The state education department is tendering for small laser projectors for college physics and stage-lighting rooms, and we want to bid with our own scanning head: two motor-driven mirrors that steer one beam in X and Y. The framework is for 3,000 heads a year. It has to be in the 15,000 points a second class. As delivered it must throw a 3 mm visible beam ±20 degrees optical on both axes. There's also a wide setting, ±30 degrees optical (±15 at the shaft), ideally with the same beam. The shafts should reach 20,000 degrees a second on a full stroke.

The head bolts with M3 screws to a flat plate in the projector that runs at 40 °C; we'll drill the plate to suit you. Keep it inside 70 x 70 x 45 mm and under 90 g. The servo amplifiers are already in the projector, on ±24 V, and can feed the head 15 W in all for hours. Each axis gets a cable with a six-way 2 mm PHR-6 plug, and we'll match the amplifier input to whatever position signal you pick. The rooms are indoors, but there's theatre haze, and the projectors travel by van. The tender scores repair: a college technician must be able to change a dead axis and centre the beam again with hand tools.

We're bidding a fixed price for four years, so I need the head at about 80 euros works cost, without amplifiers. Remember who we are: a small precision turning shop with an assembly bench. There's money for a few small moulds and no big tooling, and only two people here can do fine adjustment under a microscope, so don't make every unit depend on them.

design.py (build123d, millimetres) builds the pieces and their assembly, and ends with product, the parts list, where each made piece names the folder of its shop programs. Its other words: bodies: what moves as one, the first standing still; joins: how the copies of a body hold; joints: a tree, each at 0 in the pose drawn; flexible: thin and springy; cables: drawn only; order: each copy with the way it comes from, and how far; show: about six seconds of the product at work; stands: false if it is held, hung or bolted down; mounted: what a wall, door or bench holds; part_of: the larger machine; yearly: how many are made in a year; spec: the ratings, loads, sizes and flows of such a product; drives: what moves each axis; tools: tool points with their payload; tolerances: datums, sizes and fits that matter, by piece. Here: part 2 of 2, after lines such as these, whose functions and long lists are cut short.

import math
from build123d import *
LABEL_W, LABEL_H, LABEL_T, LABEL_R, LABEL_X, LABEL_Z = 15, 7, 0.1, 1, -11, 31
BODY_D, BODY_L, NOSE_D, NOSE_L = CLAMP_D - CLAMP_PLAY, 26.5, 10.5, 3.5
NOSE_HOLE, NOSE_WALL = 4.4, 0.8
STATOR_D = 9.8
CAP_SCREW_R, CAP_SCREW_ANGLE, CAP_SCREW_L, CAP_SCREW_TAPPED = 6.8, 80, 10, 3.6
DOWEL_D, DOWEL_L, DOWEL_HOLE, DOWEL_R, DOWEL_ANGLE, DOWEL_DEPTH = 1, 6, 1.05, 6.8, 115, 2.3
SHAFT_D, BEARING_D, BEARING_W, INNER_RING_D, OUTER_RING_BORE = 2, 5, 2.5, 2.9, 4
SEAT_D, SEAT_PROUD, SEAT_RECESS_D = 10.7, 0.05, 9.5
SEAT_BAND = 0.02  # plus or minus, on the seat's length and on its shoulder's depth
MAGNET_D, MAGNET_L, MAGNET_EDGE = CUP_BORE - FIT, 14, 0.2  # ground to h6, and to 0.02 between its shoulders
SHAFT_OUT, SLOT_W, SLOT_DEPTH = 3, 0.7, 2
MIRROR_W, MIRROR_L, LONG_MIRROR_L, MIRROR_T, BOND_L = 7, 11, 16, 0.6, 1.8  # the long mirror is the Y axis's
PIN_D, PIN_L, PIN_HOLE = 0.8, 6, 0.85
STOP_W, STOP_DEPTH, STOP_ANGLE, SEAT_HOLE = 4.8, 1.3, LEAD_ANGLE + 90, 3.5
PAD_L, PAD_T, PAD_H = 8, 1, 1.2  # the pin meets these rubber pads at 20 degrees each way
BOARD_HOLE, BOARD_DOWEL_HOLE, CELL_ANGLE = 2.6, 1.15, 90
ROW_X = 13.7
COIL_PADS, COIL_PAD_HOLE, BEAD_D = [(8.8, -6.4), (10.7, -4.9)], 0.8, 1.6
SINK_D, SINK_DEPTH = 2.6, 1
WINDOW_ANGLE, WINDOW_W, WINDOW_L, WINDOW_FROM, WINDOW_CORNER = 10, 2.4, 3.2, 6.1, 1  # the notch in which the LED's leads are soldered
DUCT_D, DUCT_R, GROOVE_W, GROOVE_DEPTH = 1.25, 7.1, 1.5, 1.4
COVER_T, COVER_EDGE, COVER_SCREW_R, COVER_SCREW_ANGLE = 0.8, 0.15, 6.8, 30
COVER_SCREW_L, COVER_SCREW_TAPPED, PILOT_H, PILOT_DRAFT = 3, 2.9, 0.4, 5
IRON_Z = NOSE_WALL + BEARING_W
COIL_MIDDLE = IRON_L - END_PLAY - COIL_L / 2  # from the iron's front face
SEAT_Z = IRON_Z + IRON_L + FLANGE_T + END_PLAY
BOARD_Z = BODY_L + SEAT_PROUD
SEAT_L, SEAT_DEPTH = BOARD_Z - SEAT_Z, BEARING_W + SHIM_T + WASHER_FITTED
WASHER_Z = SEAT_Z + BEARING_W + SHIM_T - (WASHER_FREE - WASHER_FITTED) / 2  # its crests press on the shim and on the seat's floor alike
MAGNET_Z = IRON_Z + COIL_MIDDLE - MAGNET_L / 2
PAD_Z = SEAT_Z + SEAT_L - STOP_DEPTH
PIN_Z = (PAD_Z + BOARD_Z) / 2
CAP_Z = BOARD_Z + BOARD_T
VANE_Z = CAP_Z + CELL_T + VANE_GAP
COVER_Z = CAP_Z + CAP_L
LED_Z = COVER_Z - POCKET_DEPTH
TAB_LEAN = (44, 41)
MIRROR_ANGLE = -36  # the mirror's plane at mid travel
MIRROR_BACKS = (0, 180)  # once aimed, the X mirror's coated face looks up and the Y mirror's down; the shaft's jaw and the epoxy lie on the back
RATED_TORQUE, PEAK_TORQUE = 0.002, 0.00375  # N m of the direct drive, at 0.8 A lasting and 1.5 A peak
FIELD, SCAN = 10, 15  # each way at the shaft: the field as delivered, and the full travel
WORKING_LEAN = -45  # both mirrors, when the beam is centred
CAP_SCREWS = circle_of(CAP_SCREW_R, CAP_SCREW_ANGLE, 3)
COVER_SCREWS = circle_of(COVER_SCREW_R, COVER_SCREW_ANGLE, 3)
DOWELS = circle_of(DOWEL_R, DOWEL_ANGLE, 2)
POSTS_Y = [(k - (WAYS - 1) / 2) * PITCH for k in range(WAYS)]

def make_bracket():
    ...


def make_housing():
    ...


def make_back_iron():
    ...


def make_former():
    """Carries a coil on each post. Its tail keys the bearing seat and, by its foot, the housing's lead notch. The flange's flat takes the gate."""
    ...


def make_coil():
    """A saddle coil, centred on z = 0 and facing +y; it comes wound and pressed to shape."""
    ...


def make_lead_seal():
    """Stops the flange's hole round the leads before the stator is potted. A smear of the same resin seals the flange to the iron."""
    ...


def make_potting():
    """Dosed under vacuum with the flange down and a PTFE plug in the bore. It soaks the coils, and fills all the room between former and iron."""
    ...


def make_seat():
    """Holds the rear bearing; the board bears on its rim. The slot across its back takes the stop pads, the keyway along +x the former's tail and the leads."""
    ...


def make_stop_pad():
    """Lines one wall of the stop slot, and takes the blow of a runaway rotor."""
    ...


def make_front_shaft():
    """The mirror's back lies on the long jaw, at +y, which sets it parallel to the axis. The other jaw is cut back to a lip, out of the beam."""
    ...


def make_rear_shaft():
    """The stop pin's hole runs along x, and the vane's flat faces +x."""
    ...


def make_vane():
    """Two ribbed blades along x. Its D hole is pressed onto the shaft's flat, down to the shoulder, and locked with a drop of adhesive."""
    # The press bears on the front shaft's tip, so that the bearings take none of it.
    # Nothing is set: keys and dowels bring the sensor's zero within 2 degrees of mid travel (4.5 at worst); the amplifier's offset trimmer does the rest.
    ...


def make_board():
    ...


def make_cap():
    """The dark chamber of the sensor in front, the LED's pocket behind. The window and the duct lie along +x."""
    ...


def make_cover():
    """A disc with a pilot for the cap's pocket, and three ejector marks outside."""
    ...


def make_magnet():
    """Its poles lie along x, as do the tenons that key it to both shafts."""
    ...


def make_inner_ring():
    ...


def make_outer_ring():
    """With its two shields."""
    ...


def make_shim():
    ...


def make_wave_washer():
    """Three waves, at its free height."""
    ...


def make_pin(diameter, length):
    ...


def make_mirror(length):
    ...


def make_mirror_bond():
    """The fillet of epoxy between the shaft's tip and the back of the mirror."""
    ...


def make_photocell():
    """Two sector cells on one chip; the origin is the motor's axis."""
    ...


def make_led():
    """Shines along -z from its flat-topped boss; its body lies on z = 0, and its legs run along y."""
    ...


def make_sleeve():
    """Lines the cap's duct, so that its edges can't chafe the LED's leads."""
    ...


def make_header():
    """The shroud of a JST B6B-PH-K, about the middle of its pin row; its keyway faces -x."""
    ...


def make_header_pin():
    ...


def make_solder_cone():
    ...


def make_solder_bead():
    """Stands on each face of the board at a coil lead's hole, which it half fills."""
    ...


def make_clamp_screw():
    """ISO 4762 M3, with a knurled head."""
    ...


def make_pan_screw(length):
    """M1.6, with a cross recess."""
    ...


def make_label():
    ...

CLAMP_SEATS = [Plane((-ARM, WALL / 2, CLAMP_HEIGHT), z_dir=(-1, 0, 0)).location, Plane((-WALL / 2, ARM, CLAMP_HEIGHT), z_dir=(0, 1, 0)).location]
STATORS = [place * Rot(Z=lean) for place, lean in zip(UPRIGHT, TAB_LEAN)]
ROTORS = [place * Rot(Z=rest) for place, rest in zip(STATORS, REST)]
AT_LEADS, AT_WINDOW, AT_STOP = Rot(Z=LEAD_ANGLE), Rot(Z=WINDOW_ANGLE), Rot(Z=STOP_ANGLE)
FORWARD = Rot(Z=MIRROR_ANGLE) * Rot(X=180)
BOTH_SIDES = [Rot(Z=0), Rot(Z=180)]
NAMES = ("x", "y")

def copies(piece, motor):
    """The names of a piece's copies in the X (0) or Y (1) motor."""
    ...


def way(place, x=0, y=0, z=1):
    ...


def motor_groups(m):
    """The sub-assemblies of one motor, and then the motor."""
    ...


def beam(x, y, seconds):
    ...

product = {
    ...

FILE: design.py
    "order": [*motor_groups(0), *motor_groups(1),
              {"put": ["Bracket-1"]},
              *({"put": [f"@{NAMES[m]} motor"], "from": way(STATORS[m]), "travel": 40} for m in (0, 1)),
              *({"put": [f"Clamp screw-{m + 1}"], "from": way(CLAMP_SEATS[m]), "travel": 20} for m in (0, 1)),
              {"put": ["Label-1"], "from": [0, -1, 0], "travel": 40}],
    "show": [{"move": {f"{NAMES[m]} aim": WORKING_LEAN - MIRROR_ANGLE - TAB_LEAN[m] for m in (0, 1)}, "seconds": 1},
             *(beam(x * FIELD, y * FIELD, 0.5) for x, y in ((-1, -1), (1, -1), (1, 1), (-1, 1), (-1, -1))),
             *(beam(x * SCAN, y * SCAN, 0.5) for x, y in ((-1, 0), (1, 0), (0, -1), (0, 1), (0, 0)))],
    # The housing's shoulder, from its rear face, and the seat's rim, from its front face
    "tolerances": {"Housing": {"features": [{"at": [-(SEAT_D + STATOR_D) / 4, 0, SEAT_Z], "place": SEAT_BAND}]},
                   "Bearing seat": {"features": [{"at": [-(SEAT_D + SEAT_RECESS_D) / 4, 0, SEAT_L], "place": SEAT_BAND}]}},
    # 100 C is the coils' limit. At 0.8 A they reach 80 C on a base plate at 40 C: 2.5 K/W to the housing, 3.4 K/W through clamp and bracket.
    "spec": {"grams": 70, "volts": 24, "watts": 15, "mates": [["Bracket-1", "M3"]],
             "hot": {coil: 100 for m in (0, 1) for coil in copies("Coil", m)},
             "loads": [{"joint": f"{name} scan", "newton_metres": PEAK_TORQUE} for name in NAMES]},
}

if __name__ == "__main__":
    def each(frames, piece, *places):
        return [frame * place * piece for frame in frames for place in places]

    def at(z, places=((0, 0),)):
        return [Pos(x, y, z) for x, y in places]

    winding = Pos(Z=IRON_Z) * AT_LEADS
    header_row = [(ROW_X, y) for y in POSTS_Y]
    clamp_screw, front_shaft = make_clamp_screw(), make_front_shaft()
    assembly = Compound(children=[
        make_bracket(),  # Bracket-1
        *[seat * clamp_screw for seat in CLAMP_SEATS],  # Clamp screw
        Pos(LABEL_X, 0, LABEL_Z) * Rot(X=90) * make_label(),  # Label-1
        *each(STATORS, make_housing(), Pos()),  # Housing
        *each(STATORS, make_back_iron(), Pos(Z=IRON_Z)),  # Back iron
        *each(STATORS, make_former(), winding),  # Coil former
        *each(STATORS, make_coil(), *(winding * Pos(Z=COIL_MIDDLE) * turn for turn in BOTH_SIDES)),  # Coil
        *each(STATORS, make_lead_seal(), winding),  # Lead seal
        *each(STATORS, make_potting(), winding),  # Potting
        *each(STATORS, make_seat(), Pos(Z=SEAT_Z) * AT_LEADS),  # Bearing seat
        *each(STATORS, make_stop_pad(), *(Pos(Z=PAD_Z) * AT_STOP * turn * Pos(Y=(STOP_W - PAD_T) / 2) for turn in BOTH_SIDES)),  # Stop pad
        *each(STATORS, make_outer_ring(), Pos(Z=NOSE_WALL), Pos(Z=SEAT_Z)),  # Bearing outer ring
        *each(STATORS, make_shim(), Pos(Z=SEAT_Z + BEARING_W)),  # Shim
        *each(STATORS, make_wave_washer(), Pos(Z=WASHER_Z)),  # Wave washer
        *each(STATORS, make_pin(DOWEL_D, DOWEL_L), *at(BODY_L - DOWEL_DEPTH, DOWELS)),  # Dowel
        *each(STATORS, make_board(), Pos(Z=BOARD_Z)),  # Sensor board
        *each(STATORS, make_photocell(), *(Pos(Z=CAP_Z) * turn for turn in BOTH_SIDES)),  # Photocell
        *each(STATORS, make_header(), Pos(ROW_X, 0, CAP_Z)),  # Header
        *each(STATORS, make_header_pin(), *at(CAP_Z, header_row)),  # Header pin
        *each(STATORS, make_solder_cone(), *at(BOARD_Z, header_row)),  # Pin solder
        *each(STATORS, make_solder_bead(), *at(CAP_Z, COIL_PADS), *(pad * Rot(X=180) for pad in at(BOARD_Z, COIL_PADS))),  # Lead solder
        *each(STATORS, make_cap(), Pos(Z=CAP_Z) * AT_WINDOW),  # Cap
        *each(STATORS, make_sleeve(), AT_WINDOW * Pos(DUCT_R, 0, CAP_Z + WINDOW_L)),  # Sleeve
        *each(STATORS, make_led(), Pos(Z=LED_Z) * AT_WINDOW),  # LED
        *each(STATORS, make_pan_screw(CAP_SCREW_L), *at(COVER_Z - SINK_DEPTH, CAP_SCREWS)),  # Cap screw
        *each(STATORS, make_cover(), Pos(Z=COVER_Z)),  # Cover
        *each(STATORS, make_pan_screw(COVER_SCREW_L), *at(COVER_Z + COVER_T, COVER_SCREWS)),  # Cover screw
        *each(ROTORS, make_magnet(), Pos(Z=MAGNET_Z) * AT_LEADS),  # Magnet
        *[rotor * Pos(Z=MAGNET_Z) * FORWARD * Rot(Z=back) * front_shaft for rotor, back in zip(ROTORS, MIRROR_BACKS)],  # Front shaft
        *each(ROTORS, make_rear_shaft(), Pos(Z=MAGNET_Z + MAGNET_L) * AT_STOP),  # Rear shaft
        *each(ROTORS, make_inner_ring(), Pos(Z=NOSE_WALL), Pos(Z=SEAT_Z)),  # Bearing inner ring
        *each(ROTORS, make_pin(PIN_D, PIN_L), Pos(Z=PIN_Z) * AT_STOP * Rot(Y=90) * Pos(Z=-PIN_L / 2)),  # Stop pin
        *each(ROTORS, make_vane(), Pos(Z=VANE_Z) * Rot(Z=CELL_ANGLE)),  # Vane
        ROTORS[0] * Pos(Z=SLOT_DEPTH - SHAFT_OUT) * FORWARD * make_mirror(MIRROR_L),  # Mirror-1
        ROTORS[1] * Pos(Z=SLOT_DEPTH - SHAFT_OUT) * FORWARD * make_mirror(LONG_MIRROR_L),  # Long mirror-1
        *[rotor * Pos(Z=-SHAFT_OUT) * FORWARD * Rot(Z=back) * make_mirror_bond() for rotor, back in zip(ROTORS, MIRROR_BACKS)],  # Mirror bond
    ])
